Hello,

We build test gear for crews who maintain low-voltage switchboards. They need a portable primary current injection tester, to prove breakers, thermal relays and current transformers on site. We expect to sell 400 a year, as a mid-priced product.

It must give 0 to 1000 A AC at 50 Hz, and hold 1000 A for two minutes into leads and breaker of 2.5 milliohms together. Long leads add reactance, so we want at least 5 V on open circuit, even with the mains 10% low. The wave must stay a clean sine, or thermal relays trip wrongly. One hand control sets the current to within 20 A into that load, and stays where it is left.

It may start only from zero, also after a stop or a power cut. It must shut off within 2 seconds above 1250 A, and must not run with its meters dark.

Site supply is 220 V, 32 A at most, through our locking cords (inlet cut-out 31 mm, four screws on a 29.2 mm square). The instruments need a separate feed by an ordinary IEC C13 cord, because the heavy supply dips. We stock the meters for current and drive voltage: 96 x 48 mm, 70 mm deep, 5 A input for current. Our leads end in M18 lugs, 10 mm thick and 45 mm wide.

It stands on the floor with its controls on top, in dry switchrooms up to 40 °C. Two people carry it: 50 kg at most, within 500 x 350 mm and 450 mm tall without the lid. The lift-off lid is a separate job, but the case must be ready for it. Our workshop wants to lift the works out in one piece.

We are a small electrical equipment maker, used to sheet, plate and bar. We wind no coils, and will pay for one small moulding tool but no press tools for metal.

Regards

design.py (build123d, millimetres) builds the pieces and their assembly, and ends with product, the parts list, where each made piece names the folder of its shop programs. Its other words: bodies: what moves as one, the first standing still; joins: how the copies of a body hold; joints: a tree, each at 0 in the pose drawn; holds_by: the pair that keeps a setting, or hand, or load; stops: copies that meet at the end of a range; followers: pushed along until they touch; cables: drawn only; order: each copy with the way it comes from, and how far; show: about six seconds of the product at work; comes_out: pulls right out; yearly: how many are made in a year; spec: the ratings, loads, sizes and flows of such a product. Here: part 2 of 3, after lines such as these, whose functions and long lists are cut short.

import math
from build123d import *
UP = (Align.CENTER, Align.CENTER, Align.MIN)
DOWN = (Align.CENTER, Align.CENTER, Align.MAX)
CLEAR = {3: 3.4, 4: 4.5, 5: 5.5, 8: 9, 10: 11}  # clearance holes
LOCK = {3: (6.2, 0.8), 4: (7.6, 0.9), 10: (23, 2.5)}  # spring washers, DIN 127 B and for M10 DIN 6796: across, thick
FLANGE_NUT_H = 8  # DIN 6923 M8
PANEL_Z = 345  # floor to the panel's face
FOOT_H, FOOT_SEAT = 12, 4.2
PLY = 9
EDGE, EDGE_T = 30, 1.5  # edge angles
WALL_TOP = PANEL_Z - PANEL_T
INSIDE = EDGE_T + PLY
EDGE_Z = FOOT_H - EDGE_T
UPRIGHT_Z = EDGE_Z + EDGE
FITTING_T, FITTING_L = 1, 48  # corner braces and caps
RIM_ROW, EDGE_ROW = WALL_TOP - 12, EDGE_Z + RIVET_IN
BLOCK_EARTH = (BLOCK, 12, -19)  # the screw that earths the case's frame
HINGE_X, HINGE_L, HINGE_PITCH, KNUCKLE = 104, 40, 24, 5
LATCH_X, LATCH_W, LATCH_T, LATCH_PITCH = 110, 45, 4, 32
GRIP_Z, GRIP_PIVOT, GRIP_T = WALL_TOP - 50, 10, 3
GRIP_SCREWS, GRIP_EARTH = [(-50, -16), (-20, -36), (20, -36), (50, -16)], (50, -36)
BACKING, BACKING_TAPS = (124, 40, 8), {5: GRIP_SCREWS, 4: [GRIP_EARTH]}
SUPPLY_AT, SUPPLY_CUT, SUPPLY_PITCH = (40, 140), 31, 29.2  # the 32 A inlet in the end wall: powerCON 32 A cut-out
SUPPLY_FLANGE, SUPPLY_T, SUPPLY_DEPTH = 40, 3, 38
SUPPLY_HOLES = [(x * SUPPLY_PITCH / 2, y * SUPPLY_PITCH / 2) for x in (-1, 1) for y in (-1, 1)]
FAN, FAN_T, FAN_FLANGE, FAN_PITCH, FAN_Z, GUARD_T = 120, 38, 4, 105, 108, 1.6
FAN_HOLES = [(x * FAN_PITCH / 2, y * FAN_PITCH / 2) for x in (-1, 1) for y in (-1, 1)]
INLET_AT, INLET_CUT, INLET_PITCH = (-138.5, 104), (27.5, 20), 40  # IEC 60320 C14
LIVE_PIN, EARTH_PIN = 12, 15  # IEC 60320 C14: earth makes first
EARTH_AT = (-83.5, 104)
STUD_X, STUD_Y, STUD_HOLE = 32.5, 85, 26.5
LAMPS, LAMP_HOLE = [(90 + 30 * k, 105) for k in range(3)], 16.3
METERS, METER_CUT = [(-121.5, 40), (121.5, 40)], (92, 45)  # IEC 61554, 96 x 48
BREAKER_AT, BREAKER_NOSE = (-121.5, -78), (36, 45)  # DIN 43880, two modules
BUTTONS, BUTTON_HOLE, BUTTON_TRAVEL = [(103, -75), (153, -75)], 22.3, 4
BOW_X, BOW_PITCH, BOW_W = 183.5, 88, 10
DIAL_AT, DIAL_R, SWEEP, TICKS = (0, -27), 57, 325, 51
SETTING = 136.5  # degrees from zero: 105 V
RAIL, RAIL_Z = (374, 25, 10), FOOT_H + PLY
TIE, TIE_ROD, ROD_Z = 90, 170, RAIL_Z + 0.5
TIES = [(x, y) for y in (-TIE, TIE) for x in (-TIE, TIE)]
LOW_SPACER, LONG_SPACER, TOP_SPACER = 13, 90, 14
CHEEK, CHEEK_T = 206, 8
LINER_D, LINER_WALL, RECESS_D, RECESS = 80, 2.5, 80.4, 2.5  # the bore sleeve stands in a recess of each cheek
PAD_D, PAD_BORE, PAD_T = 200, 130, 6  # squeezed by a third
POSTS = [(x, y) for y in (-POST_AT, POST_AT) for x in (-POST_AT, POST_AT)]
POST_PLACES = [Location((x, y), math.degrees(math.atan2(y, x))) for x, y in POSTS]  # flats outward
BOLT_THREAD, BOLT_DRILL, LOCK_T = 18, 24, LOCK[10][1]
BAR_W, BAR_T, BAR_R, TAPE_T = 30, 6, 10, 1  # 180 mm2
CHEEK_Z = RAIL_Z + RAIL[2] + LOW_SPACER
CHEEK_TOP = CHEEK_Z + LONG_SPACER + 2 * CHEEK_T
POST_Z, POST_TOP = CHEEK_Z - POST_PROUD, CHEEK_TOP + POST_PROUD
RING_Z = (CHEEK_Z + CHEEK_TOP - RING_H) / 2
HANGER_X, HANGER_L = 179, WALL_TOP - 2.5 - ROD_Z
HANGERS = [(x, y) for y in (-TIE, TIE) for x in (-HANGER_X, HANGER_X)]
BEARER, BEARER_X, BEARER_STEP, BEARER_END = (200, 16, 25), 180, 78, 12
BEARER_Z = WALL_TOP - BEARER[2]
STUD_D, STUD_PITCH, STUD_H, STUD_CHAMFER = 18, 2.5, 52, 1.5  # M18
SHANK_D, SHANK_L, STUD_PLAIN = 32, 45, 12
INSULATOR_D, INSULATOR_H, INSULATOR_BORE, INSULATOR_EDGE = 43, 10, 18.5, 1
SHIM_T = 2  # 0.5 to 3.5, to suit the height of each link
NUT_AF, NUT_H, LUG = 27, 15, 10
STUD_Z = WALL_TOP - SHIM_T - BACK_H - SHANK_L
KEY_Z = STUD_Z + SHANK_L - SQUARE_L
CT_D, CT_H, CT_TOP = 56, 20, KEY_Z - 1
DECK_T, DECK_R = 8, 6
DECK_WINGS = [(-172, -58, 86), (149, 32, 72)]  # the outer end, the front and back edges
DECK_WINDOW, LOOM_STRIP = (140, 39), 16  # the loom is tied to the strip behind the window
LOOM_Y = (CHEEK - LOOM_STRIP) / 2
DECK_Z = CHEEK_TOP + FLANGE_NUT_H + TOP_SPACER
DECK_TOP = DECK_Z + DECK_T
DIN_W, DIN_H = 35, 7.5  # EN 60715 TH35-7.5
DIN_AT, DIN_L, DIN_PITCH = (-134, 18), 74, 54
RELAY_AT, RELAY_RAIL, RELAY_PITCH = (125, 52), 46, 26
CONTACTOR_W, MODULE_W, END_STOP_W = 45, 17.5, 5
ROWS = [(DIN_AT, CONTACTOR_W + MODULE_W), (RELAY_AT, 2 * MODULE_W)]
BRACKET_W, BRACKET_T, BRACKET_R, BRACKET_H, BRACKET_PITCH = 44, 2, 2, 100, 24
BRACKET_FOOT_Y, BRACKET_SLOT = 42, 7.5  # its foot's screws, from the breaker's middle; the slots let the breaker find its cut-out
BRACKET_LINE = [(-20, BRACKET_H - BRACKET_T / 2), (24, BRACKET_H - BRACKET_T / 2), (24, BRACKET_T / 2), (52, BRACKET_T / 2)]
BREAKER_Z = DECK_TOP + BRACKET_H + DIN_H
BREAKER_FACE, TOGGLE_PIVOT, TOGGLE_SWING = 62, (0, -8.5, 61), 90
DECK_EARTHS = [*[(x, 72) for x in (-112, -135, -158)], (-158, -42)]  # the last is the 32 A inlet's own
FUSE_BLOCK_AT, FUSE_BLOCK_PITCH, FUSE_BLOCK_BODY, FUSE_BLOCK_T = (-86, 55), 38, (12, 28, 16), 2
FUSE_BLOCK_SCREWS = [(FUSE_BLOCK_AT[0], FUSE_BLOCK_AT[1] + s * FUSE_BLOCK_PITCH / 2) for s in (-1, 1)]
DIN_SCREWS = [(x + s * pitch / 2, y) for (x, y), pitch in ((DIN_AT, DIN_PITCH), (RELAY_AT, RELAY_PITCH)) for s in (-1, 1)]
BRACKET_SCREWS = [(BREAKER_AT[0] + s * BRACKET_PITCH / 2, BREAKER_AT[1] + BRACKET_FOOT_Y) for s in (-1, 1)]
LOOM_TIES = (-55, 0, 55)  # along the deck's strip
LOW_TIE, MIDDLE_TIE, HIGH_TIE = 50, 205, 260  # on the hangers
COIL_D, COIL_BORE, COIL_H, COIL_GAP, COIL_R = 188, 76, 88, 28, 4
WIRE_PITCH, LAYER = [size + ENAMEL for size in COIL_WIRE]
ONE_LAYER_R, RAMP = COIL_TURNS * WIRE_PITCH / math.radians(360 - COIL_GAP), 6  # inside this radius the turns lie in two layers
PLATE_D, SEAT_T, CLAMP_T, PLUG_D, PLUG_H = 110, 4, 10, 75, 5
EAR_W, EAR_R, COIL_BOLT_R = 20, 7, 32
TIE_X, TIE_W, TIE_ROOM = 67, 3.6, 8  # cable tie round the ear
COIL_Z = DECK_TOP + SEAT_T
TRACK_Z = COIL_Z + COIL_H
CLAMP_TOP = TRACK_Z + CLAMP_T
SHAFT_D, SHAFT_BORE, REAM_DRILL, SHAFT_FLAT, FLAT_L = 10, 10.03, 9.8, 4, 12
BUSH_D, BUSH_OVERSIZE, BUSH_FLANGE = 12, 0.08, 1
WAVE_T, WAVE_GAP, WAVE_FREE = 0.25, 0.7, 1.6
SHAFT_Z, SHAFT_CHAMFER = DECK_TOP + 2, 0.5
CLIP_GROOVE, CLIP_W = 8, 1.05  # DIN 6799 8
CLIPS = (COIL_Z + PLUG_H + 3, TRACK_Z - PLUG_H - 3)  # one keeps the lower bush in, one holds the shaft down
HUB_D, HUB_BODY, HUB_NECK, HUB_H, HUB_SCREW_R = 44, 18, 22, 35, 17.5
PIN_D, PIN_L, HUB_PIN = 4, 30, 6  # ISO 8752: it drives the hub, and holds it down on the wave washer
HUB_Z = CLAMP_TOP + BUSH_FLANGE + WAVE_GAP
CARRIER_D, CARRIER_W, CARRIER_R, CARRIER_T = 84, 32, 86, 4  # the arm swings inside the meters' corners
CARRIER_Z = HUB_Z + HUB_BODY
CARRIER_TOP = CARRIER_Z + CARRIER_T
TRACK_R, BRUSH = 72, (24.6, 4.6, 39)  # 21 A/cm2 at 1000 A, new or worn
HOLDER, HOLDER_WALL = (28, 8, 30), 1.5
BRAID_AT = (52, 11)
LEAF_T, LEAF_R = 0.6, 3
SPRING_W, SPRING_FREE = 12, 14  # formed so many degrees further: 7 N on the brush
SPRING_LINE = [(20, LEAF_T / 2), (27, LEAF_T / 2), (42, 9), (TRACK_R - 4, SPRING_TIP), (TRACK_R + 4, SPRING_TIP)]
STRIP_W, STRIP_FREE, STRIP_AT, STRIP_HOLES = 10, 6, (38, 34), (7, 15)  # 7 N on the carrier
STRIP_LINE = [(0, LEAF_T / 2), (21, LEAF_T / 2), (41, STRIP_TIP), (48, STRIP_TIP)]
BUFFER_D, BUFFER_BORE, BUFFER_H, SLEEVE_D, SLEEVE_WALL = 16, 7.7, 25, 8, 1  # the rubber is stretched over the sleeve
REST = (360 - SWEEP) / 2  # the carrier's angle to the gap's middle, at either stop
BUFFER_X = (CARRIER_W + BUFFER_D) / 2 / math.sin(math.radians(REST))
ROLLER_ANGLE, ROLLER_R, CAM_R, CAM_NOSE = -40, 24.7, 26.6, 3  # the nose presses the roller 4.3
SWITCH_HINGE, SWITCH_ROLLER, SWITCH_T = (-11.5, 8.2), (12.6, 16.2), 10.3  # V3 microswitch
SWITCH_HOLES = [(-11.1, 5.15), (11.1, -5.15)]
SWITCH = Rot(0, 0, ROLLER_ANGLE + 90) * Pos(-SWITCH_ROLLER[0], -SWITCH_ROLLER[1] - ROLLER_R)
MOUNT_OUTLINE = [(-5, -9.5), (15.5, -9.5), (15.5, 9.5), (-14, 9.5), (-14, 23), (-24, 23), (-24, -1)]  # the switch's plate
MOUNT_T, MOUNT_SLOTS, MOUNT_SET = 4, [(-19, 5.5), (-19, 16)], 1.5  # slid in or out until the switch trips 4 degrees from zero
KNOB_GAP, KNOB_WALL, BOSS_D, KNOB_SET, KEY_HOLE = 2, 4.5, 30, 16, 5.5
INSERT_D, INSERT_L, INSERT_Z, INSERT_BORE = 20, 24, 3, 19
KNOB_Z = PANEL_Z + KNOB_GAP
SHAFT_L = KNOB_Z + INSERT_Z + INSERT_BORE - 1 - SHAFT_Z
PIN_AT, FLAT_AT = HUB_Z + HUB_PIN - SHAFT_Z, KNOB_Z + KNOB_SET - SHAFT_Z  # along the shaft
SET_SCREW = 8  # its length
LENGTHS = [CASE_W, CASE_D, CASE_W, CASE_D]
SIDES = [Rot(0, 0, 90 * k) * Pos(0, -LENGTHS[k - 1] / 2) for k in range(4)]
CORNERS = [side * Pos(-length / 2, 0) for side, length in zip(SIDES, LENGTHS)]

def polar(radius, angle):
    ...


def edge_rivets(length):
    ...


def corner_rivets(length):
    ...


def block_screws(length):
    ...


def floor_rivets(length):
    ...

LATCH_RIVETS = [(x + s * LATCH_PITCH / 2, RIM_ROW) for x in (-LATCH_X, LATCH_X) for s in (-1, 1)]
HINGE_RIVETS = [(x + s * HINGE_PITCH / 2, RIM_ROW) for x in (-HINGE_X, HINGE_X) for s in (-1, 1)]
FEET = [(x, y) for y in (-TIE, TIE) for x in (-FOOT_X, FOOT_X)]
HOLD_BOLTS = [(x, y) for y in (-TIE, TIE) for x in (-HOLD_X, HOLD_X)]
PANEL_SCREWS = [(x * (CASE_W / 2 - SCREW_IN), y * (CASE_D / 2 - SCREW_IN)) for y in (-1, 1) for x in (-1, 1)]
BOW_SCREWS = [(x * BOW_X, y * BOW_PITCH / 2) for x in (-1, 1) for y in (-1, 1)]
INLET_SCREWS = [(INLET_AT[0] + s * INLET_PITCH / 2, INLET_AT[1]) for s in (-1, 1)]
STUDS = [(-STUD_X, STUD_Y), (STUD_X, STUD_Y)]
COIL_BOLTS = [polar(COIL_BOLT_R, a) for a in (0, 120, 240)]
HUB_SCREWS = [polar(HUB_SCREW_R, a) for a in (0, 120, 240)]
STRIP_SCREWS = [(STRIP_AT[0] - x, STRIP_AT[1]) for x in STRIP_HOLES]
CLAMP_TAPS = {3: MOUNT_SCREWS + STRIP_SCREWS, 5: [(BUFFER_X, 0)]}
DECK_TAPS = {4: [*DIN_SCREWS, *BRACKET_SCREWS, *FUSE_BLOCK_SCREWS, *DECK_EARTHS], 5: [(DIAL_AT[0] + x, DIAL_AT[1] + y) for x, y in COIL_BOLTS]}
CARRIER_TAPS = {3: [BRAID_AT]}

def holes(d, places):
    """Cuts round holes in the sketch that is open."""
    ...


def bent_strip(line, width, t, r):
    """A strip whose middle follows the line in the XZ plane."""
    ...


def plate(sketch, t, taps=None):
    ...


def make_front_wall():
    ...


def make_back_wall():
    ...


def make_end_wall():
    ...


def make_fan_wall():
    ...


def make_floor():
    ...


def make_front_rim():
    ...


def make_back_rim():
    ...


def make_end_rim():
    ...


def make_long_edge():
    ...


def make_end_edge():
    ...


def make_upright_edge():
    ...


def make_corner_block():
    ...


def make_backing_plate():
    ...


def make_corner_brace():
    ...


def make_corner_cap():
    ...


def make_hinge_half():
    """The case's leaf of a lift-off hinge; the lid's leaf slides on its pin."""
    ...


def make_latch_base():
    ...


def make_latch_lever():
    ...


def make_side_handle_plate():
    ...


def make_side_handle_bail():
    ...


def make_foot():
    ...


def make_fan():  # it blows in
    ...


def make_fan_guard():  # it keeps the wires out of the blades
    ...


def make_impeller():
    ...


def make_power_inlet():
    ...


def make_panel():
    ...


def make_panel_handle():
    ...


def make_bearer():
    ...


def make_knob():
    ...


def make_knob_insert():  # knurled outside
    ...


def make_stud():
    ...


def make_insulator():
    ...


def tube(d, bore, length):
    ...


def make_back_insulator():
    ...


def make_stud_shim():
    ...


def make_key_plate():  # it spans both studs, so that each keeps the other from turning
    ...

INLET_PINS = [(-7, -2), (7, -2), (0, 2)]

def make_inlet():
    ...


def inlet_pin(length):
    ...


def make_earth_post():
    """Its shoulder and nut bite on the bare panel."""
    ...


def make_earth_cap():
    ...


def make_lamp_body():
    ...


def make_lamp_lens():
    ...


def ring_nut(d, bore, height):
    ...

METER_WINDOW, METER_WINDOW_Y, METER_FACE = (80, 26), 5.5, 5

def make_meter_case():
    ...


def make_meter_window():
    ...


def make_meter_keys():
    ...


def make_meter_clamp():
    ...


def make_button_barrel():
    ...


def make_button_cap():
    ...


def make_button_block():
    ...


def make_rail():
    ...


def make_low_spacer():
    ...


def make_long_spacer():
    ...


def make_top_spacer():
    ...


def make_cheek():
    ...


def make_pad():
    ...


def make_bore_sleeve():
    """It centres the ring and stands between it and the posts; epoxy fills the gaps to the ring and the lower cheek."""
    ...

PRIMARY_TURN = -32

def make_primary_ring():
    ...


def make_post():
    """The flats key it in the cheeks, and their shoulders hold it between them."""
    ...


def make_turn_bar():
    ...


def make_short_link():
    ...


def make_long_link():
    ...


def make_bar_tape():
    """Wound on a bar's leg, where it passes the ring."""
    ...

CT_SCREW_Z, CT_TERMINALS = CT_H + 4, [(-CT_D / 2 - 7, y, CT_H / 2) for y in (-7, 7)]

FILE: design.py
def make_current_transformer():
    with BuildPart() as ct:
        Cylinder(CT_D / 2, CT_H, align=UP)
        fillet(ct.edges().filter_by(GeomType.CIRCLE), 3)
        Cylinder(24, CT_H + 8, align=UP)  # collar for the clamp screw
        Hole(SHANK_D / 2 + 0.05)
        with Locations((-CT_D / 2 - 2, 0, CT_H / 2)):
            Box(14, 24, 14)
        with Locations(*[Location((x - 2, y, z), (0, -90, 0)) for x, y, z in CT_TERMINALS]):
            Hole(2, 2)
        with Locations(Location((0, 0, CT_SCREW_Z), (90, 0, 0))):
            Cylinder(2, 30, align=UP, mode=Mode.SUBTRACT)
    return ct.part


# ---- Regulator

def deck_sketch():
    with BuildSketch() as deck:
        Rectangle(CHEEK, CHEEK)
        for end, front, back in DECK_WINGS:
            with Locations((end / 2, (front + back) / 2)):
                Rectangle(abs(end), back - front)
        with Locations((0, CHEEK / 2 - LOOM_STRIP)):
            Rectangle(*DECK_WINDOW, align=(Align.CENTER, Align.MAX), mode=Mode.SUBTRACT)
        fillet(deck.vertices(), DECK_R)
        holes(CLEAR[8], TIES)
    return deck.sketch


def make_deck():
    return plate(deck_sketch(), DECK_T, DECK_TAPS)


def make_regulator_core():
    """The iron in its end forms, whose raised rims bring every turn up into the track."""
    bore, outside = COIL_BORE / 2 + 2 * LAYER, COIL_D / 2 - LAYER
    end_form = [(bore, 2 * LAYER), (ONE_LAYER_R, 2 * LAYER), (ONE_LAYER_R + RAMP, LAYER), (outside, LAYER)]
    with BuildPart() as core:
        with BuildSketch(Plane.XZ) as section:
            Polygon(*end_form, *[(r, COIL_H - z) for r, z in end_form[::-1]], align=None)
            fillet(section.vertices().group_by(Axis.X)[0] + section.vertices().group_by(Axis.X)[-1], COIL_R)
        revolve(axis=Axis.Z)
    return core.part


# The common end, under the brush at zero; the 220 V tap; the cut-out's two ends. Their wires are soldered on and sleeved
COIL_TAGS = [Rot(0, 0, -REST - SWEEP * volts / 250) * Pos(COIL_D / 2 + 8, 0, z) for volts, z in ((0, 20), (220, 45), (250, 20), (250, 45))]


def make_regulator_winding():
    """One layer on the track and outside, two in the bore, which the winder casts to size."""
    with BuildPart() as winding:
        with BuildSketch(Plane.XZ.rotated((0, 0, COIL_GAP / 2))), Locations(((COIL_D + COIL_BORE) / 4, COIL_H / 2)):
            RectangleRounded((COIL_D - COIL_BORE) / 2, COIL_H, COIL_R)
        revolve(axis=Axis.Z, revolution_arc=360 - COIL_GAP)
        with Locations(*COIL_TAGS):
            Box(9, 6.3, 0.8, align=(Align.MAX, Align.CENTER, Align.CENTER))
        add(make_regulator_core(), mode=Mode.SUBTRACT)
    return winding.part


def seat_sketch():
    with BuildSketch() as seat:
        Circle(PLATE_D / 2)
    return seat.sketch


def clamp_sketch():
    with BuildSketch() as clamp:
        Circle(PLATE_D / 2)
        SlotCenterPoint((BUFFER_X / 2, 0), (BUFFER_X, 0), EAR_W)  # the ear carries the stop
        fillet([v for v in clamp.vertices() if 0 < v.X < PLATE_D / 2], EAR_R)
    return clamp.sketch


def coil_plate(sketch, t, taps):
    """A plate on the coil's end, with a plug that centres it in the bore."""
    with BuildPart() as piece:
        add(plate(sketch, t, taps))
        Cylinder(PLUG_D / 2, PLUG_H, align=DOWN)
        Hole(BUSH_D / 2)
        with Locations(*COIL_BOLTS):
            Hole(CLEAR[5] / 2)
    return piece.part


def make_coil_seat():
    return coil_plate(seat_sketch(), SEAT_T, {})


def make_coil_clamp():
    return coil_plate(clamp_sketch(), CLAMP_T, CLAMP_TAPS)


def make_bush():
    with BuildPart() as bush:
        Cylinder(9, BUSH_FLANGE, align=UP)
        Cylinder((BUSH_D + BUSH_OVERSIZE) / 2, 9, align=DOWN)
        Hole(SHAFT_D / 2 + 0.03)  # E10 once pressed in
    return bush.part


def make_shaft():
    with BuildPart() as shaft:
        Cylinder(SHAFT_D / 2, SHAFT_L, align=UP)  # bright bar, h9
        chamfer(shaft.edges().filter_by(GeomType.CIRCLE), SHAFT_CHAMFER)
        with BuildSketch(*[Plane.XY.offset(z - SHAFT_Z) for z in CLIPS]):
            Circle(SHAFT_D)
            Circle(CLIP_GROOVE / 2, mode=Mode.SUBTRACT)
        extrude(amount=CLIP_W, mode=Mode.SUBTRACT)
        with Locations((-SHAFT_FLAT, 0, FLAT_AT)):
            Box(SHAFT_D, SHAFT_D, FLAT_L, align=(Align.MAX, Align.CENTER, Align.CENTER), mode=Mode.SUBTRACT)
        with Locations(Location((0, 0, PIN_AT), (90, 0, 0))):
            Hole(PIN_D / 2)
    return shaft.part


def cam_sketch():
    """The hub's round, with two flanks that rise to the nose which presses the zero switch."""
    nose = ROLLER_ANGLE + REST
    flank = math.degrees(math.acos((HUB_D / 2 - CAM_NOSE) / (CAM_R - CAM_NOSE)))
    roots = [polar(HUB_D / 2, nose + s * flank) for s in (-1, 1)]
    tips = [Vector(polar(CAM_R - CAM_NOSE, nose)) + Vector(polar(CAM_NOSE, nose + s * flank)) for s in (-1, 1)]
    with BuildSketch() as cam:
        with BuildLine():
            Line(roots[0], tips[0])
            ThreePointArc(tips[0], polar(CAM_R, nose), tips[1])
            Line(tips[1], roots[1])
            ThreePointArc(roots[1], polar(HUB_D / 2, nose + 180), roots[0])
        make_face()
    return cam.sketch


def make_hub():
    with BuildPart() as hub:
        add(plate(cam_sketch(), HUB_BODY, {4: HUB_SCREWS}))
        Cylinder(HUB_NECK / 2, HUB_H, align=UP)
        Hole(SHAFT_BORE / 2)
        with Locations(Location((0, 0, HUB_PIN), (90, 0, 0))):
            Hole(PIN_D / 2)
    return hub.part


def carrier_sketch():
    with BuildSketch() as carrier:
        Rectangle(CARRIER_R, CARRIER_W, align=(Align.MIN, Align.CENTER))
        Circle(CARRIER_R, mode=Mode.INTERSECT)
        Circle(CARRIER_D / 2)  # the take-off strip runs under this disc
        fillet([v for v in carrier.vertices() if abs(abs(v.Y) - CARRIER_W / 2) < 0.01], 4)
        holes(HUB_NECK + 0.3, [(0, 0)])
        holes(CLEAR[4], HUB_SCREWS)
        with Locations((TRACK_R, 0)):
            Rectangle(HOLDER[0] + 0.2, HOLDER[1] + 0.2, mode=Mode.SUBTRACT)
    return carrier.sketch


def make_carrier():
    return plate(carrier_sketch(), CARRIER_T, CARRIER_TAPS)


def make_brush_holder():
    with BuildPart() as holder:
        Box(*HOLDER, align=DOWN)
        Box(HOLDER[0] - 2 * HOLDER_WALL, HOLDER[1] - 2 * HOLDER_WALL, HOLDER[2], align=DOWN, mode=Mode.SUBTRACT)
    return holder.part


def make_brush():
    """Its braid leaves from the top, so that it can wear 4 before the spring nears the holder."""
    with BuildPart() as brush:
        Box(*BRUSH, align=UP)
    return brush.part


def spring_foot():
    with BuildSketch() as foot:
        Circle(HUB_D / 2)
        holes(HUB_NECK + 0.5, [(0, 0)])
        holes(CLEAR[4], HUB_SCREWS)
    return foot.sketch


def make_brush_spring():
    with BuildPart() as spring:
        extrude(spring_foot(), amount=LEAF_T)
        add(bent_strip(SPRING_LINE, SPRING_W, LEAF_T, LEAF_R))
    return spring.part


def make_take_off_strip():
    """Its wire is soldered to the tail."""
    with BuildPart() as strip:
        add(bent_strip(STRIP_LINE, STRIP_W, LEAF_T, LEAF_R))
        with Locations(*[(x, 0) for x in STRIP_HOLES]):
            Hole(CLEAR[3] / 2)
    return strip.part


def make_stop_buffer():
    return tube(BUFFER_D, BUFFER_BORE, BUFFER_H)


def make_stop_sleeve():
    return tube(SLEEVE_D, SLEEVE_D - 2 * SLEEVE_WALL, BUFFER_H)


def cable_tie(width, height):
    """Round a section that stands on z = 0, with room for wires on top."""
    with BuildPart() as tie:
        with Locations((0, 0, -1)):
            Box(TIE_W, width + 2, height + TIE_ROOM + 2, align=UP)
        Box(TIE_W, width, height + TIE_ROOM, align=UP, mode=Mode.SUBTRACT)
        with Locations((0, 0, height + TIE_ROOM)):
            Box(5, 5, 4, align=UP)
    return tie.part


def switch_plate_sketch():
    with BuildSketch() as mount:
        Polygon(*MOUNT_OUTLINE, align=None)
        fillet(mount.vertices(), 2)
        with Locations(*MOUNT_SLOTS):
            SlotCenterToCenter(2 * MOUNT_SET, CLEAR[3], rotation=90, mode=Mode.SUBTRACT)
    return mount.sketch


def make_switch_plate():
    return plate(switch_plate_sketch(), MOUNT_T, {3: SWITCH_HOLES})


SWITCH_TABS = [(10, -10.8, SWITCH_T / 2), (22, -1.5, SWITCH_T / 2)]  # common, normally open

def make_zero_switch():
    with BuildPart() as body:
        Box(27.8, 15.9, SWITCH_T, align=UP)
        fillet(body.edges().filter_by(Axis.Z), 1)
        with Locations(*[(*SWITCH_HINGE, z) for z in (1.2, SWITCH_T - 1.2)]):
            Box(3, 2, 2.4)  # ears
        with Locations((*SWITCH_HINGE, SWITCH_T / 2)):
            Cylinder(0.8, SWITCH_T - 2, mode=Mode.SUBTRACT)
        with Locations(*SWITCH_HOLES):
            Hole(1.55)
        with Locations(SWITCH_TABS[0]), Locations((-9, -0.25)):
            Box(0.5, 4, 4.8, align=(Align.CENTER, Align.MIN, Align.CENTER))
        with Locations(*SWITCH_TABS, Vector(SWITCH_TABS[1]) + (0, 6)):
            Box(9, 0.5, 4.8, align=(Align.MAX, Align.CENTER, Align.CENTER))
    return body.part


def make_zero_lever():
    with BuildPart() as lever:
        with Locations(Location((*SWITCH_HINGE, SWITCH_T / 2), (0, 0, 10.5))):
            Cylinder(0.7, SWITCH_T - 2.2)
            with Locations((12.5, 0.65)):
                Box(25, 0.5, 4.4)
            with Locations((24.5, 1.5)):
                Box(2, 2, 4.4)
        with Locations((*SWITCH_ROLLER, SWITCH_T / 2)):
            Cylinder(2.4, 3.2)
    return lever.part


# ---- Switchgear

def din_rail(length, pitch):
    with BuildPart() as rail:
        with BuildSketch(Plane.YZ):
            Polygon((0, 0), (13.5, 0), (13.5, DIN_H - 1), (DIN_W / 2, DIN_H - 1), (DIN_W / 2, DIN_H), (12.5, DIN_H), (12.5, 1), (0, 1), align=None)
            mirror(about=Plane.YZ)
        extrude(amount=length / 2, both=True)
        with Locations((-pitch / 2, 0), (pitch / 2, 0)):
            Hole(CLEAR[4] / 2)
    return rail.part

def din_module(width, length, shoulder, nose, height, terminals):
    """A housing that clips on the rail, whose face is z = 0; each terminal is a pocket in an end face."""
    with BuildPart() as module:
        with BuildSketch(Plane.YZ):
            Polygon((0, 0), (DIN_W / 2, 0), (DIN_W / 2, -1), (DIN_W / 2 - 0.6, -1), (DIN_W / 2 + 0.5, -4), (length / 2, -4),
                    (length / 2, shoulder), (nose / 2, shoulder), (nose / 2, height), (0, height), align=None)
            mirror(about=Plane.YZ)
        extrude(amount=width / 2, both=True)
        for x, y, z in terminals:
            with Locations((x, -y, z), (x, y, z)):
                Box(6, 4, 7, mode=Mode.SUBTRACT)
    return module.part


POLES = [(x, 40, 24) for x in (-9, 9)]
MAINS = [(x, 38.5, 42) for x in (-14, 0, 14)]
AUXILIARIES = [(x, 25, 68) for x in (-14, 0, 14)]  # holding contact, Zero lamp's contact, coil
FUSE_ENDS = [(0, 39, 24)]
RELAY_ENDS = [(x, 45, z) for z in (14, 32) for x in (-4.3, 4.3)]  # in front the brush current and the contact, behind the supply


def make_breaker():
    with BuildPart() as breaker:
        add(din_module(BREAKER_NOSE[0], 80, 44, BREAKER_NOSE[1], BREAKER_FACE, POLES))
        with Locations((0, 0, BREAKER_FACE)):
            Box(0.5, BREAKER_NOSE[1], 0.6, align=DOWN, mode=Mode.SUBTRACT)  # seam between the poles
        with BuildSketch(Plane.XY.offset(BREAKER_FACE)), Locations((-12.5, 11), (5.5, 11)):
            SlotOverall(5, 2.5)  # position windows
        extrude(amount=-1, mode=Mode.SUBTRACT)
        with Locations(*[Location((x, *TOGGLE_PIVOT[1:]), (0, 90, 0)) for x, y, z in POLES]):
            Cylinder(5.7, 10.4, mode=Mode.SUBTRACT)
    return breaker.part


def make_breaker_toggle():
    with BuildPart() as toggle:
        with Locations((0, 0, 12)):
            Box(BREAKER_NOSE[0] - 4, 6, 7)  # tie bar
        fillet(toggle.edges(), 1)
        with BuildSketch(Plane.XY.offset(15.5)), Locations((-6, 0), (6, 0)):
            SlotOverall(5.5, 3)  # its two pockets
        extrude(amount=-2, mode=Mode.SUBTRACT)
        with Locations(*[Location((s * (BREAKER_NOSE[0] / 2 - 2), 0, 12), (0, s * 90, 0)) for s in (-1, 1)]):
            Hole(1.25, 1)  # the ends of its pin
        with Locations(*[(x, 0) for x, y, z in POLES]):
            Cylinder(5.5, 10, rotation=(0, 90, 0))
            Box(10, 3.6, 10, align=UP)
    return toggle.part


def make_contactor():
    return din_module(CONTACTOR_W, 77, 54, 50, 82, MAINS + AUXILIARIES)


def make_fuse_holder():
    return din_module(MODULE_W, 78, 40, 45, 56, FUSE_ENDS)


FUSE_BLOCK_TAGS = [(0, y, FUSE_BLOCK_BODY[2] + 6) for y in (10, -10)]


def make_fuse_block():
    with BuildPart() as block:
        with BuildSketch():
            SlotCenterToCenter(FUSE_BLOCK_PITCH, FUSE_BLOCK_BODY[0], rotation=90)
            holes(CLEAR[4], [(0, s * FUSE_BLOCK_PITCH / 2) for s in (-1, 1)])
        extrude(amount=FUSE_BLOCK_T)
        Box(*FUSE_BLOCK_BODY, align=UP)
        with Locations(*FUSE_BLOCK_TAGS):
            Box(4.8, 0.5, 7, align=DOWN)
    return block.part


def make_overcurrent_relay():
    return din_module(MODULE_W, 90, 44, 45, 60, RELAY_ENDS)


def make_end_stop():
    return din_module(END_STOP_W, 48, 18, 30, 28, [])


def make_breaker_bracket():
    with BuildPart() as bracket:
        add(bent_strip(BRACKET_LINE, BRACKET_W, BRACKET_T, BRACKET_R))
        with BuildSketch(), Locations(*[(BRACKET_FOOT_Y, s * BRACKET_PITCH / 2) for s in (-1, 1)]):
            SlotOverall(BRACKET_SLOT, CLEAR[4])
        extrude(amount=BRACKET_T, mode=Mode.SUBTRACT)
        with Locations(*[(0, s * BRACKET_PITCH / 2) for s in (-1, 1)]):
            Hole(CLEAR[4] / 2)
    return bracket.part


# ---- Fasteners

def pan_screw(d, length):  # ISO 7045
    head, height = {3: (5.6, 2.4), 4: (8, 3.1), 5: (9.5, 3.7)}[d]
    with BuildPart() as screw:
        Cylinder(head / 2, height, align=UP)
        fillet(screw.edges().group_by(Axis.Z)[-1], 0.55 * height)
        Cylinder(d / 2, length, align=DOWN)
        with Locations((0, 0, height), Location((0, 0, height), (0, 0, 90))):
            Box(d, d / 5, 0.45 * d, align=DOWN, mode=Mode.SUBTRACT)
    return screw.part


def countersunk_screw(d, length):  # ISO 7046
    with BuildPart() as screw:
        Cone(d / 2, 1.05 * d, 0.55 * d, align=DOWN)
        Cylinder(d / 2, length, align=DOWN)
        with Locations(Rot(0, 0, 45), Rot(0, 0, 135)):
            Box(d, d / 5, 0.45 * d, align=DOWN, mode=Mode.SUBTRACT)
    return screw.part


def hexagon(af, height):
    with BuildPart() as head:
        with BuildSketch():
            RegularPolygon(af / 2, 6, major_radius=False)
        extrude(amount=height)
        with BuildSketch(Plane.XZ):
            Polygon((0, 0), (af / 2, 0), (0.6 * af, 0.06 * af), (0.6 * af, height - 0.06 * af), (af / 2, height), (0, height), align=None)
        revolve(axis=Axis.Z, mode=Mode.INTERSECT)
    return head.part


def hex_bolt(d, length):  # ISO 4017
    with BuildPart() as bolt:
        add(hexagon(*{6: (10, 4), 10: (16, 6.4)}[d]))
        Cylinder(d / 2, length, align=DOWN)
    return bolt.part


def nut(d):  # ISO 4032
    with BuildPart() as piece:
        add(hexagon(*{3: (5.5, 2.4), 4: (7, 3.2), 5: (8, 4.7), STUD_D: (NUT_AF, NUT_H)}[d]))
        Hole(d / 2)
    return piece.part


def locking_nut():  # ISO 10511 M4
    with BuildPart() as piece:
        add(nut(4))
        Cylinder(3.3, 5, align=UP)
        fillet(piece.edges().group_by(Axis.Z)[-1], 0.5)
        Hole(2)
    return piece.part


def flange_nut():  # DIN 6923 M8
    with BuildPart() as piece:
        add(hexagon(13, FLANGE_NUT_H))
        Cylinder(8.95, 1.2, align=UP)
        Hole(4)
    return piece.part


def rod(length):  # threaded M8
    with BuildPart() as piece:
        Cylinder(4, length, align=DOWN)
    return piece.part


def make_hub_pin():
    with BuildPart() as pin:
        Cylinder(PIN_D / 2, PIN_L)
        chamfer(pin.edges().filter_by(GeomType.CIRCLE), 0.4)
        Hole(PIN_D / 2 - 0.8)
        Box(PIN_D, 0.5, PIN_L, align=(Align.MIN, Align.CENTER, Align.CENTER), mode=Mode.SUBTRACT)
    return pin.part


def spring_washer(d):  # as pressed flat
    return tube(LOCK[d][0], 1.05 * d, LOCK[d][1])


def socket_screw(d, length, head=0):  # ISO 4762, or ISO 4026 without a head
    with BuildPart() as screw:
        Cylinder(d / 2, length, align=DOWN)
        if head:
            Cylinder(head / 2, d, align=UP)
        with BuildSketch(Plane.XY.offset(d if head else 0)):
            RegularPolygon((0.4 if head else 0.25) * d, 6, major_radius=False)
        extrude(amount=-0.55 * d, mode=Mode.SUBTRACT)
    return screw.part


def blind_rivet(grip):
    with BuildPart() as rivet:
        with BuildSketch(Plane.XZ):
            Polygon((0, 0.5), (0, -grip - 5.5), (1.8, -grip - 5.5), (2.9, -grip - 1.5), (2.9, -grip), (2, -grip), (2, 0), (4.2, 0),
                    (4.2, 0.6), (2.7, 1.4), (1.2, 1.7), (1.2, 0.5), align=None)
        revolve(axis=Axis.Z)
    return rivet.part


def make_clip():  # DIN 6799 8
    with BuildPart() as clip:
        add(tube(16, CLIP_GROOVE, 1))
        Box(10, 6.5, 3, align=(Align.MIN, Align.CENTER, Align.CENTER), mode=Mode.SUBTRACT)
    return clip.part


def make_wave_washer():
    """Pressed down from its free height, it drags on the hub, so that the knob stays where it is left."""
    rise = WAVE_GAP - WAVE_T
    with BuildPart() as washer:
        with BuildSketch(Plane.XZ):
            with BuildLine():
                low = ThreePointArc((-9, 0), (0, rise), (9, 0))
                high = ThreePointArc((-9, WAVE_T), (0, rise + WAVE_T), (9, WAVE_T))
                Line(low @ 0, high @ 0)
                Line(low @ 1, high @ 1)
            make_face()
        extrude(amount=9, both=True)
        Cylinder(8.9, 5, mode=Mode.INTERSECT)
        Hole(5.25)
    return washer.part


TAG_T, TAG_END = 0.8, (17, 0, 2.5)


def ring_terminal(d):
    with BuildPart() as tag:
        with BuildSketch():
            Circle(0.95 * d + 0.5)
            Rectangle(9, 3.4, align=(Align.MIN, Align.CENTER))
            Circle(d / 2 + 0.15, mode=Mode.SUBTRACT)
        extrude(amount=TAG_T)
        with Locations(Location(TAG_END, (0, 90, 0))):
            Cylinder(2.45, 10, align=DOWN)
    return tag.part


# ---- Places

FLIP = Rot(180, 0, 0)
DIAL = Pos(*DIAL_AT)
ROTOR = DIAL * Rot(0, 0, -REST - SETTING)
INLET = Pos(*INLET_AT, PANEL_Z)
BREAKER = Pos(*BREAKER_AT, BREAKER_Z)
CONTACTOR, FUSE = [Pos(DIN_AT[0] + x, DIN_AT[1], DECK_TOP + DIN_H) for x in (MODULE_W / 2, -CONTACTOR_W / 2)]
RELAY, METER_FUSE = [Pos(RELAY_AT[0] + s * MODULE_W / 2, RELAY_AT[1], DECK_TOP + DIN_H) for s in (-1, 1)]
FUSE_BLOCK = Pos(*FUSE_BLOCK_AT, DECK_TOP)
MOUNT = DIAL * Pos(0, 0, CLAMP_TOP) * SWITCH
ZERO_SWITCH = MOUNT * Pos(0, 0, MOUNT_T)
CT = Pos(*STUDS[0], CT_TOP) * FLIP
COIL = DIAL * Pos(0, 0, COIL_Z)
PRIMARY = Pos(0, 0, RING_Z) * Rot(0, 0, PRIMARY_TURN)
EARTH_NUTS = [Pos(*EARTH_AT, WALL_TOP - k * (4.7 + TAG_T)) for k in range(3)]  # the inlet's earth has a nut of its own
EARTH_TAGS = [at * Pos(0, 0, TAG_T) * Rot(0, 0, turn) * FLIP for at, turn in zip(EARTH_NUTS[1:], (180, 120))]
BRAID_TAG = ROTOR * Pos(*BRAID_AT, CARRIER_TOP)
HANGER_TIES = [(k, HIGH_TIE) for k in range(4)] + [(k, z) for k in (2, 3, 0) for z in (MIDDLE_TIE, LOW_TIE)]


def outward(side, x, z, inset=0):
    """A place on a side of the case, with z pointing out and y up."""
    return SIDES[side] * Pos(x, inset, z) * Rot(90, 0, 0)


def copies(piece, places, z=0, turn=Location()):
    return [Pos(*p, z) * turn * piece for p in places]


def lugs(at, *turns):
    """Ring terminals stacked under one screw."""
    return [at * Pos(0, 0, k * TAG_T) * Rot(0, 0, turn) for k, turn in enumerate(turns)]


LATCHES = [outward(0, x, RIM_ROW) for x in (-LATCH_X, LATCH_X)]
GRIPS = [outward(side, 0, GRIP_Z, EDGE_T) for side in (1, 3)]
BLOCKS = [at * Pos(INSIDE, INSIDE, WALL_TOP) for at in CORNERS]
SUPPLY = outward(3, *SUPPLY_AT, EDGE_T)
BLOWER = outward(1, 0, FAN_Z, INSIDE)
GUARD_EYES = [BLOWER * Pos(*p, -FAN_T - GUARD_T) * Rot(0, 0, 180) * FLIP for p in FAN_HOLES]
ON_BACKING = Pos(*GRIP_EARTH, -PLY - BACKING[2]) * Rot(0, 0, -90) * FLIP
BONDS = [lugs(GRIPS[0] * ON_BACKING, 0, 60), lugs(GRIPS[1] * ON_BACKING, 0), lugs(BLOCKS[3] * Location(BLOCK_EARTH, (0, 90, 0)), 0),
         *[lugs(Pos(*at, DECK_TOP), *turns) for at, turns in zip(DECK_EARTHS, ([80], [95, 45], [140, 90], [-100]))]]
EARTH_SCREWS = [stack[-1] * Pos(0, 0, TAG_T) for stack in BONDS]
LOW_POSTS, HIGH_POSTS = POST_Z - BAR_T, POST_TOP + BAR_T
TURNS = [Pos(0, 0, LOW_POSTS) * Rot(0, 0, a) for a in (0, -90, 180, 90)]  # three turn bars and the long link

if __name__ == "__main__":
    end_rim, long_edge, end_edge, upright = make_end_rim(), make_long_edge(), make_end_edge(), make_upright_edge()
    brace, cap, block, backing = make_corner_brace(), make_corner_cap(), make_corner_block(), make_backing_plate()
    rivet, long_rivet = blind_rivet(INSIDE), blind_rivet(INSIDE + FITTING_T)
    hinge, latch, latch_lever, grip, bail = make_hinge_half(), make_latch_base(), make_latch_lever(), make_side_handle_plate(), make_side_handle_bail()
    cheek, pad, post, turn_bar, tape, bush = make_cheek(), make_pad(), make_post(), make_turn_bar(), make_bar_tape(), make_bush()
    m8_nut, m3_washer, bearer, fuse, keys = flange_nut(), tube(7, 3.2, 0.5), make_bearer(), make_fuse_holder(), make_meter_keys()
    bar_washer, bar_bolt, stud_nut, washer = spring_washer(10), hex_bolt(10, 25), nut(STUD_D), tube(10, 5.3, 1)
    m3x8, m4x8, m4x16, m4x20, m5x20 = pan_screw(3, 8), pan_screw(4, 8), pan_screw(4, 16), pan_screw(4, 20), pan_screw(5, 20)
    lamp, lens, lamp_nut, earth_tag, tag = make_lamp_body(), make_lamp_lens(), ring_nut(23, 16, 8), ring_terminal(5), ring_terminal(4)
    barrel, button, button_nut, contact_block = make_button_barrel(), make_button_cap(), ring_nut(28, 22, 5), make_button_block()
    meter, window, meter_clamp, bow = make_meter_case(), make_meter_window(), make_meter_clamp(), make_panel_handle()
    assembly = Compound(children=[
        Pos(0, 0, FOOT_H) * make_floor(),  # Floor-1
        outward(0, 0, 0, INSIDE) * make_front_wall(),  # Front wall-1
        outward(2, 0, 0, INSIDE) * make_back_wall(),  # Back wall-1
        outward(3, 0, 0, INSIDE) * make_end_wall(),  # End wall-1
        outward(1, 0, 0, INSIDE) * make_fan_wall(),  # Fan wall-1
        *[SIDES[k] * Pos(0, 0, EDGE_Z) * long_edge for k in (0, 2)],  # Long edge
        *[SIDES[k] * Pos(0, 0, EDGE_Z) * end_edge for k in (1, 3)],  # End edge
        *[at * Pos(0, 0, UPRIGHT_Z) * upright for at in CORNERS],  # Upright edge
        SIDES[0] * Pos(0, 0, WALL_TOP) * make_front_rim(),  # Front rim-1
        SIDES[2] * Pos(0, 0, WALL_TOP) * make_back_rim(),  # Back rim-1
        *[SIDES[k] * Pos(0, 0, WALL_TOP) * end_rim for k in (1, 3)],  # End rim
        *[at * Pos(0, 0, WALL_TOP) * brace for at in CORNERS],  # Corner brace
        *[at * Pos(0, 0, EDGE_Z) * cap for at in CORNERS],  # Corner cap
        *[at * block for at in BLOCKS],  # Corner block
        *[outward(k, *p, -FITTING_T) * m4x20 for k in range(4) for p in block_screws(LENGTHS[k])],  # Block screw
        *[outward(k, *p) * rivet for k in range(4) for p in edge_rivets(LENGTHS[k])],  # Edge rivet
        *[SIDES[k] * Pos(*p, EDGE_Z) * FLIP * rivet for k in range(4) for p in floor_rivets(LENGTHS[k])],  # Floor rivet
        *[outward(k, *p, -FITTING_T) * long_rivet for k in range(4) for p in corner_rivets(LENGTHS[k])],  # Corner rivet
        *[outward(2, x, RIM_ROW) * hinge for x in (-HINGE_X, HINGE_X)],  # Hinge half
        *[at * latch for at in LATCHES],  # Latch base
        *[at * latch_lever for at in LATCHES],  # Latch lever
        *[outward(k, *p, -FITTING_T) * long_rivet for k, row in ((0, LATCH_RIVETS), (2, HINGE_RIVETS)) for p in row],  # Fitting rivet
        *[at * grip for at in GRIPS],  # Side handle plate
        *[at * bail for at in GRIPS],  # Side handle bail
        *[at * Pos(0, 0, -PLY - BACKING[2]) * backing for at in GRIPS],  # Backing plate
        *[at * Pos(*p, GRIP_T) * m5x20 for at in GRIPS for p in GRIP_SCREWS],  # Side handle screw
        *[at * tag for stack in BONDS for at in stack],  # Ring terminal
        *[at * spring_washer(4) for at in EARTH_SCREWS],  # Terminal washer
        *[at * Pos(0, 0, LOCK[4][1]) * m4x8 for at in EARTH_SCREWS],  # Terminal screw
        BLOWER * make_fan(),  # Fan-1
        BLOWER * make_impeller(),  # Fan impeller-1
        BLOWER * Pos(0, 0, -FAN_T) * make_fan_guard(),  # Fan guard-1
        *[BLOWER * at for at in copies(socket_screw(4, 60, 7), FAN_HOLES, PLY)],  # Fan screw
        GUARD_EYES[-1] * tag,  # Guard terminal-1
        *[at * locking_nut() for at in (*GUARD_EYES[:-1], GUARD_EYES[-1] * Pos(0, 0, TAG_T))],  # Fan nut
        SUPPLY * make_power_inlet(),  # Power inlet-1
        *[SUPPLY * at for at in copies(pan_screw(3, 16), SUPPLY_HOLES, SUPPLY_T)],  # Power inlet screw
        *[SUPPLY * at for at in copies(m3_washer, SUPPLY_HOLES, -PLY, FLIP)],  # Power inlet washer
        *[SUPPLY * at for at in copies(nut(3), SUPPLY_HOLES, -PLY - 0.5, FLIP)],  # Power inlet nut
        *copies(tube(18, 6.4, 1.6), HOLD_BOLTS, FOOT_H, FLIP),  # Chassis washer
        *copies(hex_bolt(6, 20), HOLD_BOLTS, FOOT_H - 1.6, FLIP),  # Chassis bolt
        *copies(make_foot(), FEET, FOOT_H),  # Foot
        *copies(m5x20, FEET, FOOT_H - FOOT_SEAT, FLIP),  # Foot screw

        *copies(make_rail(), [(0, -TIE), (0, TIE)], RAIL_Z),  # Rail

        *copies(make_low_spacer(), TIES, CHEEK_Z - LOW_SPACER),  # Low spacer
        *copies(make_long_spacer(), TIES, CHEEK_Z + CHEEK_T),  # Long spacer
        *copies(make_top_spacer(), TIES, DECK_Z - TOP_SPACER),  # Top spacer
        *copies(rod(TIE_ROD), TIES, ROD_Z + TIE_ROD),  # Tie rod
        *copies(m8_nut, TIES, CHEEK_TOP),  # Tie nut
        *copies(m8_nut, TIES, DECK_TOP),  # Tie nut
        *[at * cheek for at in (Pos(0, 0, CHEEK_Z), Pos(0, 0, CHEEK_TOP) * FLIP)],  # Cheek
        *[Pos(0, 0, z) * pad for z in (CHEEK_Z + CHEEK_T, CHEEK_TOP - CHEEK_T - PAD_T)],  # Pad
        Pos(0, 0, CHEEK_Z + CHEEK_T - RECESS) * make_bore_sleeve(),  # Bore sleeve-1
        PRIMARY * make_primary_ring(),  # Primary ring-1
        *[Pos(0, 0, POST_Z) * at * post for at in POST_PLACES],  # Post
        *[at * turn_bar for at in TURNS[:3]],  # Turn bar
        Pos(0, 0, POST_TOP) * Rot(0, 0, 90) * make_short_link(),  # Short link-1
        TURNS[3] * make_long_link(),  # Long link-1

        *[at * tape for at in (*TURNS[:3], TURNS[3] * Pos(0, -STUD_X))],  # Bar tape
        *copies(bar_washer, POSTS, LOW_POSTS, FLIP),  # Spring washer
        *copies(bar_washer, POSTS, HIGH_POSTS),  # Spring washer
        *copies(bar_washer, STUDS, STUD_Z - BAR_T, FLIP),  # Spring washer
        *copies(bar_bolt, POSTS, LOW_POSTS - LOCK_T, FLIP),  # Bar bolt
        *copies(bar_bolt, POSTS, HIGH_POSTS + LOCK_T),  # Bar bolt
        *copies(bar_bolt, STUDS, STUD_Z - BAR_T - LOCK_T, FLIP),  # Bar bolt
        *copies(make_stud(), STUDS, STUD_Z),  # Output stud
        CT * make_current_transformer(),  # Current transformer-1
        CT * Pos(0, -SHANK_D / 2 - 8, CT_SCREW_Z) * Rot(90, 0, 0) * socket_screw(4, 8),  # Transformer set screw-1
        Pos(0, STUD_Y, KEY_Z) * make_key_plate(),  # Key plate-1
        *copies(make_back_insulator(), STUDS, STUD_Z + SHANK_L),  # Back insulator
        *copies(make_stud_shim(), STUDS, WALL_TOP - SHIM_T),  # Stud shim
        *copies(make_insulator(), STUDS, PANEL_Z),  # Insulator
        *copies(stud_nut, STUDS, PANEL_Z + INSULATOR_H, Rot(0, 0, 30)),  # Lock nut
        *copies(stud_nut, STUDS, PANEL_Z + INSULATOR_H + NUT_H + LUG, Rot(0, 0, 5)),  # Terminal nut

        *copies(rod(HANGER_L), HANGERS, ROD_Z + HANGER_L),  # Hanger
        *copies(m8_nut, HANGERS, RAIL_Z + RAIL[2]),  # Hanger nut
        *copies(m8_nut, HANGERS, BEARER_Z, FLIP),  # Hanger nut
        *copies(m8_nut, HANGERS, BEARER_Z + BEARER_END),  # Hanger nut
        *[Rot(0, 0, a) * Pos(0, BEARER_X, BEARER_Z) * bearer for a in (90, -90)],  # Bearer
        *[Pos(*HANGERS[k], z) * Rot(0, 90 if k % 2 == 0 else -90, 0) * Pos(0, 0, -4) * cable_tie(8, 8) for k, z in HANGER_TIES],  # Hanger tie
        *[Pos(x, LOOM_Y, DECK_Z) * cable_tie(LOOM_STRIP, DECK_T) for x in LOOM_TIES],  # Deck tie

        Pos(0, 0, DECK_Z) * make_deck(),  # Deck-1
        COIL * FLIP * make_coil_seat(),  # Coil seat-1
        COIL * make_regulator_core(),  # Regulator core-1
        COIL * make_regulator_winding(),  # Regulator winding-1
        DIAL * Pos(0, 0, TRACK_Z) * make_coil_clamp(),  # Coil clamp-1
        *[DIAL * Pos(0, 0, z) * bush for z in (COIL_Z + PLUG_H, CLAMP_TOP)],  # Bush
        *copies(washer, DECK_TAPS[5], CLAMP_TOP),  # Coil washer
        *copies(socket_screw(5, 110, 8.5), DECK_TAPS[5], CLAMP_TOP + 1),  # Coil bolt
        ROTOR * Pos(0, 0, SHAFT_Z) * make_shaft(),  # Shaft-1
        *[ROTOR * Pos(0, 0, z) * make_clip() for z in CLIPS],  # Shaft clip
        DIAL * Pos(0, 0, CLIPS[1] + 1) * tube(20, 10.5, 2),  # Thrust washer-1
        DIAL * Pos(0, 0, CLAMP_TOP + BUSH_FLANGE) * make_wave_washer(),  # Wave washer-1
        ROTOR * Pos(0, 0, HUB_Z) * make_hub(),  # Hub-1
        ROTOR * Pos(0, 0, HUB_Z + HUB_PIN) * Rot(90, 0, 0) * make_hub_pin(),  # Hub pin-1
        ROTOR * Pos(-SHAFT_FLAT - SET_SCREW, 0, KNOB_Z + KNOB_SET) * Rot(0, -90, 0) * socket_screw(5, SET_SCREW),  # Knob set screw-1
        ROTOR * Pos(0, 0, CARRIER_Z) * make_carrier(),  # Carrier-1
        ROTOR * Pos(TRACK_R, 0, CARRIER_TOP) * make_brush_holder(),  # Brush holder-1
        ROTOR * Pos(TRACK_R, 0, TRACK_Z) * make_brush(),  # Brush-1
        ROTOR * Pos(0, 0, CARRIER_TOP) * make_brush_spring(),  # Brush spring-1
        *[ROTOR * Pos(*p, CARRIER_TOP + LEAF_T) * m4x16 for p in HUB_SCREWS],  # Hub screw
        BRAID_TAG * ring_terminal(3),  # Braid terminal-1
        BRAID_TAG * Pos(0, 0, TAG_T) * spring_washer(3),  # Braid washer-1
        BRAID_TAG * Pos(0, 0, TAG_T + LOCK[3][1]) * pan_screw(3, 6),  # Braid screw-1
        DIAL * Pos(*STRIP_AT, CLAMP_TOP) * Rot(0, 0, 180) * make_take_off_strip(),  # Take-off strip-1
        *[DIAL * at for at in copies(m3x8, STRIP_SCREWS, CLAMP_TOP + LEAF_T)],  # Strip screw
        DIAL * Pos(TIE_X, 0, TRACK_Z) * cable_tie(EAR_W, CLAMP_T),  # Cable tie-1
        DIAL * Pos(BUFFER_X, 0, CLAMP_TOP) * make_stop_sleeve(),  # Stop sleeve-1
        DIAL * Pos(BUFFER_X, 0, CLAMP_TOP) * make_stop_buffer(),  # Stop buffer-1
        DIAL * Pos(BUFFER_X, 0, CLAMP_TOP + BUFFER_H) * washer,  # Buffer washer-1
        DIAL * Pos(BUFFER_X, 0, CLAMP_TOP + BUFFER_H + 1) * socket_screw(5, 35, 8.5),  # Buffer screw-1
        MOUNT * make_switch_plate(),  # Switch plate-1
        ZERO_SWITCH * make_zero_switch(),  # Zero switch-1
        ZERO_SWITCH * make_zero_lever(),  # Zero switch lever-1
        *[ZERO_SWITCH * at for at in copies(m3_washer, MOUNT_SLOTS) + copies(m3_washer, SWITCH_HOLES, SWITCH_T)],  # Switch washer
        *[ZERO_SWITCH * at for at in copies(pan_screw(3, 12), MOUNT_SLOTS, 0.5)],  # Switch plate screw
        *[ZERO_SWITCH * at for at in copies(pan_screw(3, 14), SWITCH_HOLES, SWITCH_T + 0.5)],  # Switch screw
        ROTOR * Pos(0, 0, KNOB_Z) * make_knob(),  # Knob-1
        ROTOR * Pos(0, 0, KNOB_Z + INSERT_Z) * make_knob_insert(),  # Knob insert-1

        Pos(*DIN_AT, DECK_TOP) * din_rail(DIN_L, DIN_PITCH),  # Contactor rail-1
        Pos(*RELAY_AT, DECK_TOP) * din_rail(RELAY_RAIL, RELAY_PITCH),  # Relay rail-1
        *copies(m4x8, DIN_SCREWS, DECK_TOP + 1),  # Deck screw
        *copies(m4x8, BRACKET_SCREWS, DECK_TOP + BRACKET_T),  # Deck screw
        *copies(m4x8, FUSE_BLOCK_SCREWS, DECK_TOP + FUSE_BLOCK_T),  # Deck screw
        FUSE_BLOCK * make_fuse_block(),  # Fuse block-1
        CONTACTOR * make_contactor(),  # Contactor-1
        *[at * fuse for at in (FUSE, METER_FUSE)],  # Fuse holder
        RELAY * make_overcurrent_relay(),  # Overcurrent relay-1
        *copies(make_end_stop(), [(x + s * (row + END_STOP_W) / 2, y) for (x, y), row in ROWS for s in (-1, 1)], DECK_TOP + DIN_H),  # End stop
        Pos(*BREAKER_AT, DECK_TOP) * Rot(0, 0, 90) * make_breaker_bracket(),  # Breaker bracket-1
        BREAKER * Pos(0, 0, -DIN_H) * din_rail(BRACKET_W, BRACKET_PITCH),  # Breaker rail-1
        *[BREAKER * Pos(s * BRACKET_PITCH / 2, 0, 1 - DIN_H) * pan_screw(4, 10) for s in (-1, 1)],  # Rail screw
        *[BREAKER * Pos(s * BRACKET_PITCH / 2, 0, -DIN_H - BRACKET_T) * FLIP * locking_nut() for s in (-1, 1)],  # Rail nut
        BREAKER * make_breaker(),  # Breaker-1
        BREAKER * Pos(*TOGGLE_PIVOT) * Rot(-TOGGLE_SWING / 2, 0, 0) * make_breaker_toggle(),  # Breaker toggle-1

        Pos(0, 0, WALL_TOP) * make_panel(),  # Panel-1
        *copies(pan_screw(5, 12), PANEL_SCREWS, PANEL_Z),  # Panel screw
        *copies(bow, [(-BOW_X, 0), (BOW_X, 0)], PANEL_Z, Rot(90, 90, 0)),  # Panel handle
        *copies(socket_screw(4, 35, 7), BOW_SCREWS, BEARER_Z, FLIP),  # Panel handle screw
        INLET * make_inlet(),  # Mains inlet-1
        *[INLET * Pos(*p) * inlet_pin(LIVE_PIN) for p in INLET_PINS[:2]],  # Inlet pin
        INLET * Pos(*INLET_PINS[2]) * inlet_pin(EARTH_PIN),  # Inlet earth pin-1
        *copies(countersunk_screw(3, 10), INLET_SCREWS, PANEL_Z + 3),  # Inlet screw
        *copies(nut(3), INLET_SCREWS, WALL_TOP, FLIP),  # Inlet nut
        Pos(*EARTH_AT, PANEL_Z) * make_earth_post(),  # Earth post-1
        Pos(*EARTH_AT, PANEL_Z) * make_earth_cap(),  # Earth post cap-1
        *[at * FLIP * nut(5) for at in EARTH_NUTS],  # Earth nut
        *[at * earth_tag for at in EARTH_TAGS],  # Earth terminal
        Pos(*LAMPS[0], PANEL_Z) * lamp,  # Run lamp-1
        Pos(*LAMPS[0], PANEL_Z) * lens,  # Run lamp lens-1
        Pos(*LAMPS[0], WALL_TOP) * lamp_nut,  # Run lamp nut-1
        Pos(*LAMPS[1], PANEL_Z) * lamp,  # Zero lamp-1
        Pos(*LAMPS[1], PANEL_Z) * lens,  # Zero lamp lens-1
        Pos(*LAMPS[1], WALL_TOP) * lamp_nut,  # Zero lamp nut-1
        Pos(*LAMPS[2], PANEL_Z) * lamp,  # Power lamp-1
        Pos(*LAMPS[2], PANEL_Z) * lens,  # Power lamp lens-1
        Pos(*LAMPS[2], WALL_TOP) * lamp_nut,  # Power lamp nut-1
        Pos(*METERS[0], PANEL_Z) * meter,  # Ammeter-1
        Pos(*METERS[0], PANEL_Z) * Pos(0, METER_WINDOW_Y, METER_FACE) * window,  # Ammeter window-1
        Pos(*METERS[0], PANEL_Z) * keys,  # Ammeter keys-1
        Pos(*METERS[0], WALL_TOP) * meter_clamp,  # Ammeter clamp-1
        Pos(*METERS[1], PANEL_Z) * meter,  # Voltmeter-1
        Pos(*METERS[1], PANEL_Z) * Pos(0, METER_WINDOW_Y, METER_FACE) * window,  # Voltmeter window-1
        Pos(*METERS[1], PANEL_Z) * keys,  # Voltmeter keys-1
        Pos(*METERS[1], WALL_TOP) * meter_clamp,  # Voltmeter clamp-1
        Pos(*BUTTONS[0], PANEL_Z) * barrel,  # Run button barrel-1
        Pos(*BUTTONS[0], PANEL_Z) * button,  # Run button-1
        Pos(*BUTTONS[0], WALL_TOP) * button_nut,  # Run button nut-1
        Pos(*BUTTONS[0], PANEL_Z) * contact_block,  # Run button contact block-1
        Pos(*BUTTONS[1], PANEL_Z) * barrel,  # Stop button barrel-1
        Pos(*BUTTONS[1], PANEL_Z) * button,  # Stop button-1
        Pos(*BUTTONS[1], WALL_TOP) * button_nut,  # Stop button nut-1
        Pos(*BUTTONS[1], PANEL_Z) * contact_block,  # Stop button contact block-1
    ])


# ---- Harness

BROWN, BLUE, EARTH, RED, BLACK = "brown plastic", "blue plastic", "green plastic", "red plastic", "black plastic"
POWER_D, CONTROL_D, BRAID_D = 4, 2, 2.6  # 4 and 0.75 mm2, heat-resistant; 4 mm2, bare


def terminal(place, at, out):
    """A terminal's point, and the way that its wire leaves."""
    point = (place * Pos(*at)).position
    return point, (place * Pos(*at) * Pos(*out)).position - point


def ends(place, pockets, side):
    return [terminal(place, (x, side * (y - 2), z), (0, side, 0)) for x, y, z in pockets]


def wire(d, colour, start, *way, body="frame"):
    """A wire from one terminal, by way of some points, to the last item, its other terminal."""
    *way, end = way
    points = [start[0], *map(Vector, way), end[0]]
    headings = [start[1], *[(b - p).normalized() + (p - a).normalized() for a, p, b in zip(points, points[1:], points[2:])], -end[1]]
    return {"d": d, "finish": colour, "through": [[body, list(p), list(h.normalized())] for p, h in zip(points, headings)]}


def riser(hanger, start, end, k):
    """The k-th wire's way along a hanger, from one of its ties to another."""
    x, y = HANGERS[hanger]
    over = 6 if end > start else -6
    heights = dict.fromkeys((start - over, start + over, end - over, end + over))
    return [(x - math.copysign(5.8 + 2.2 * (k // 3), x), y + 2.2 * (k % 3 - 1), z) for z in heights]


def trunk(k):
    """The k-th wire's way from left to right, through the ties on the deck's strip."""
    y, z = (LOOM_Y + (-6, -2, 1, 3, 6)[k], DECK_TOP + 2) if k < 5 else (LOOM_Y + 2 * (k - 8), DECK_TOP + 5)
    return [(-96, y - 18, z + 22), (-74, y - 2, z + 6), *[(x, y, z) for x in (-62, *LOOM_TIES, 62)], (74, y - 2, z + 6)]
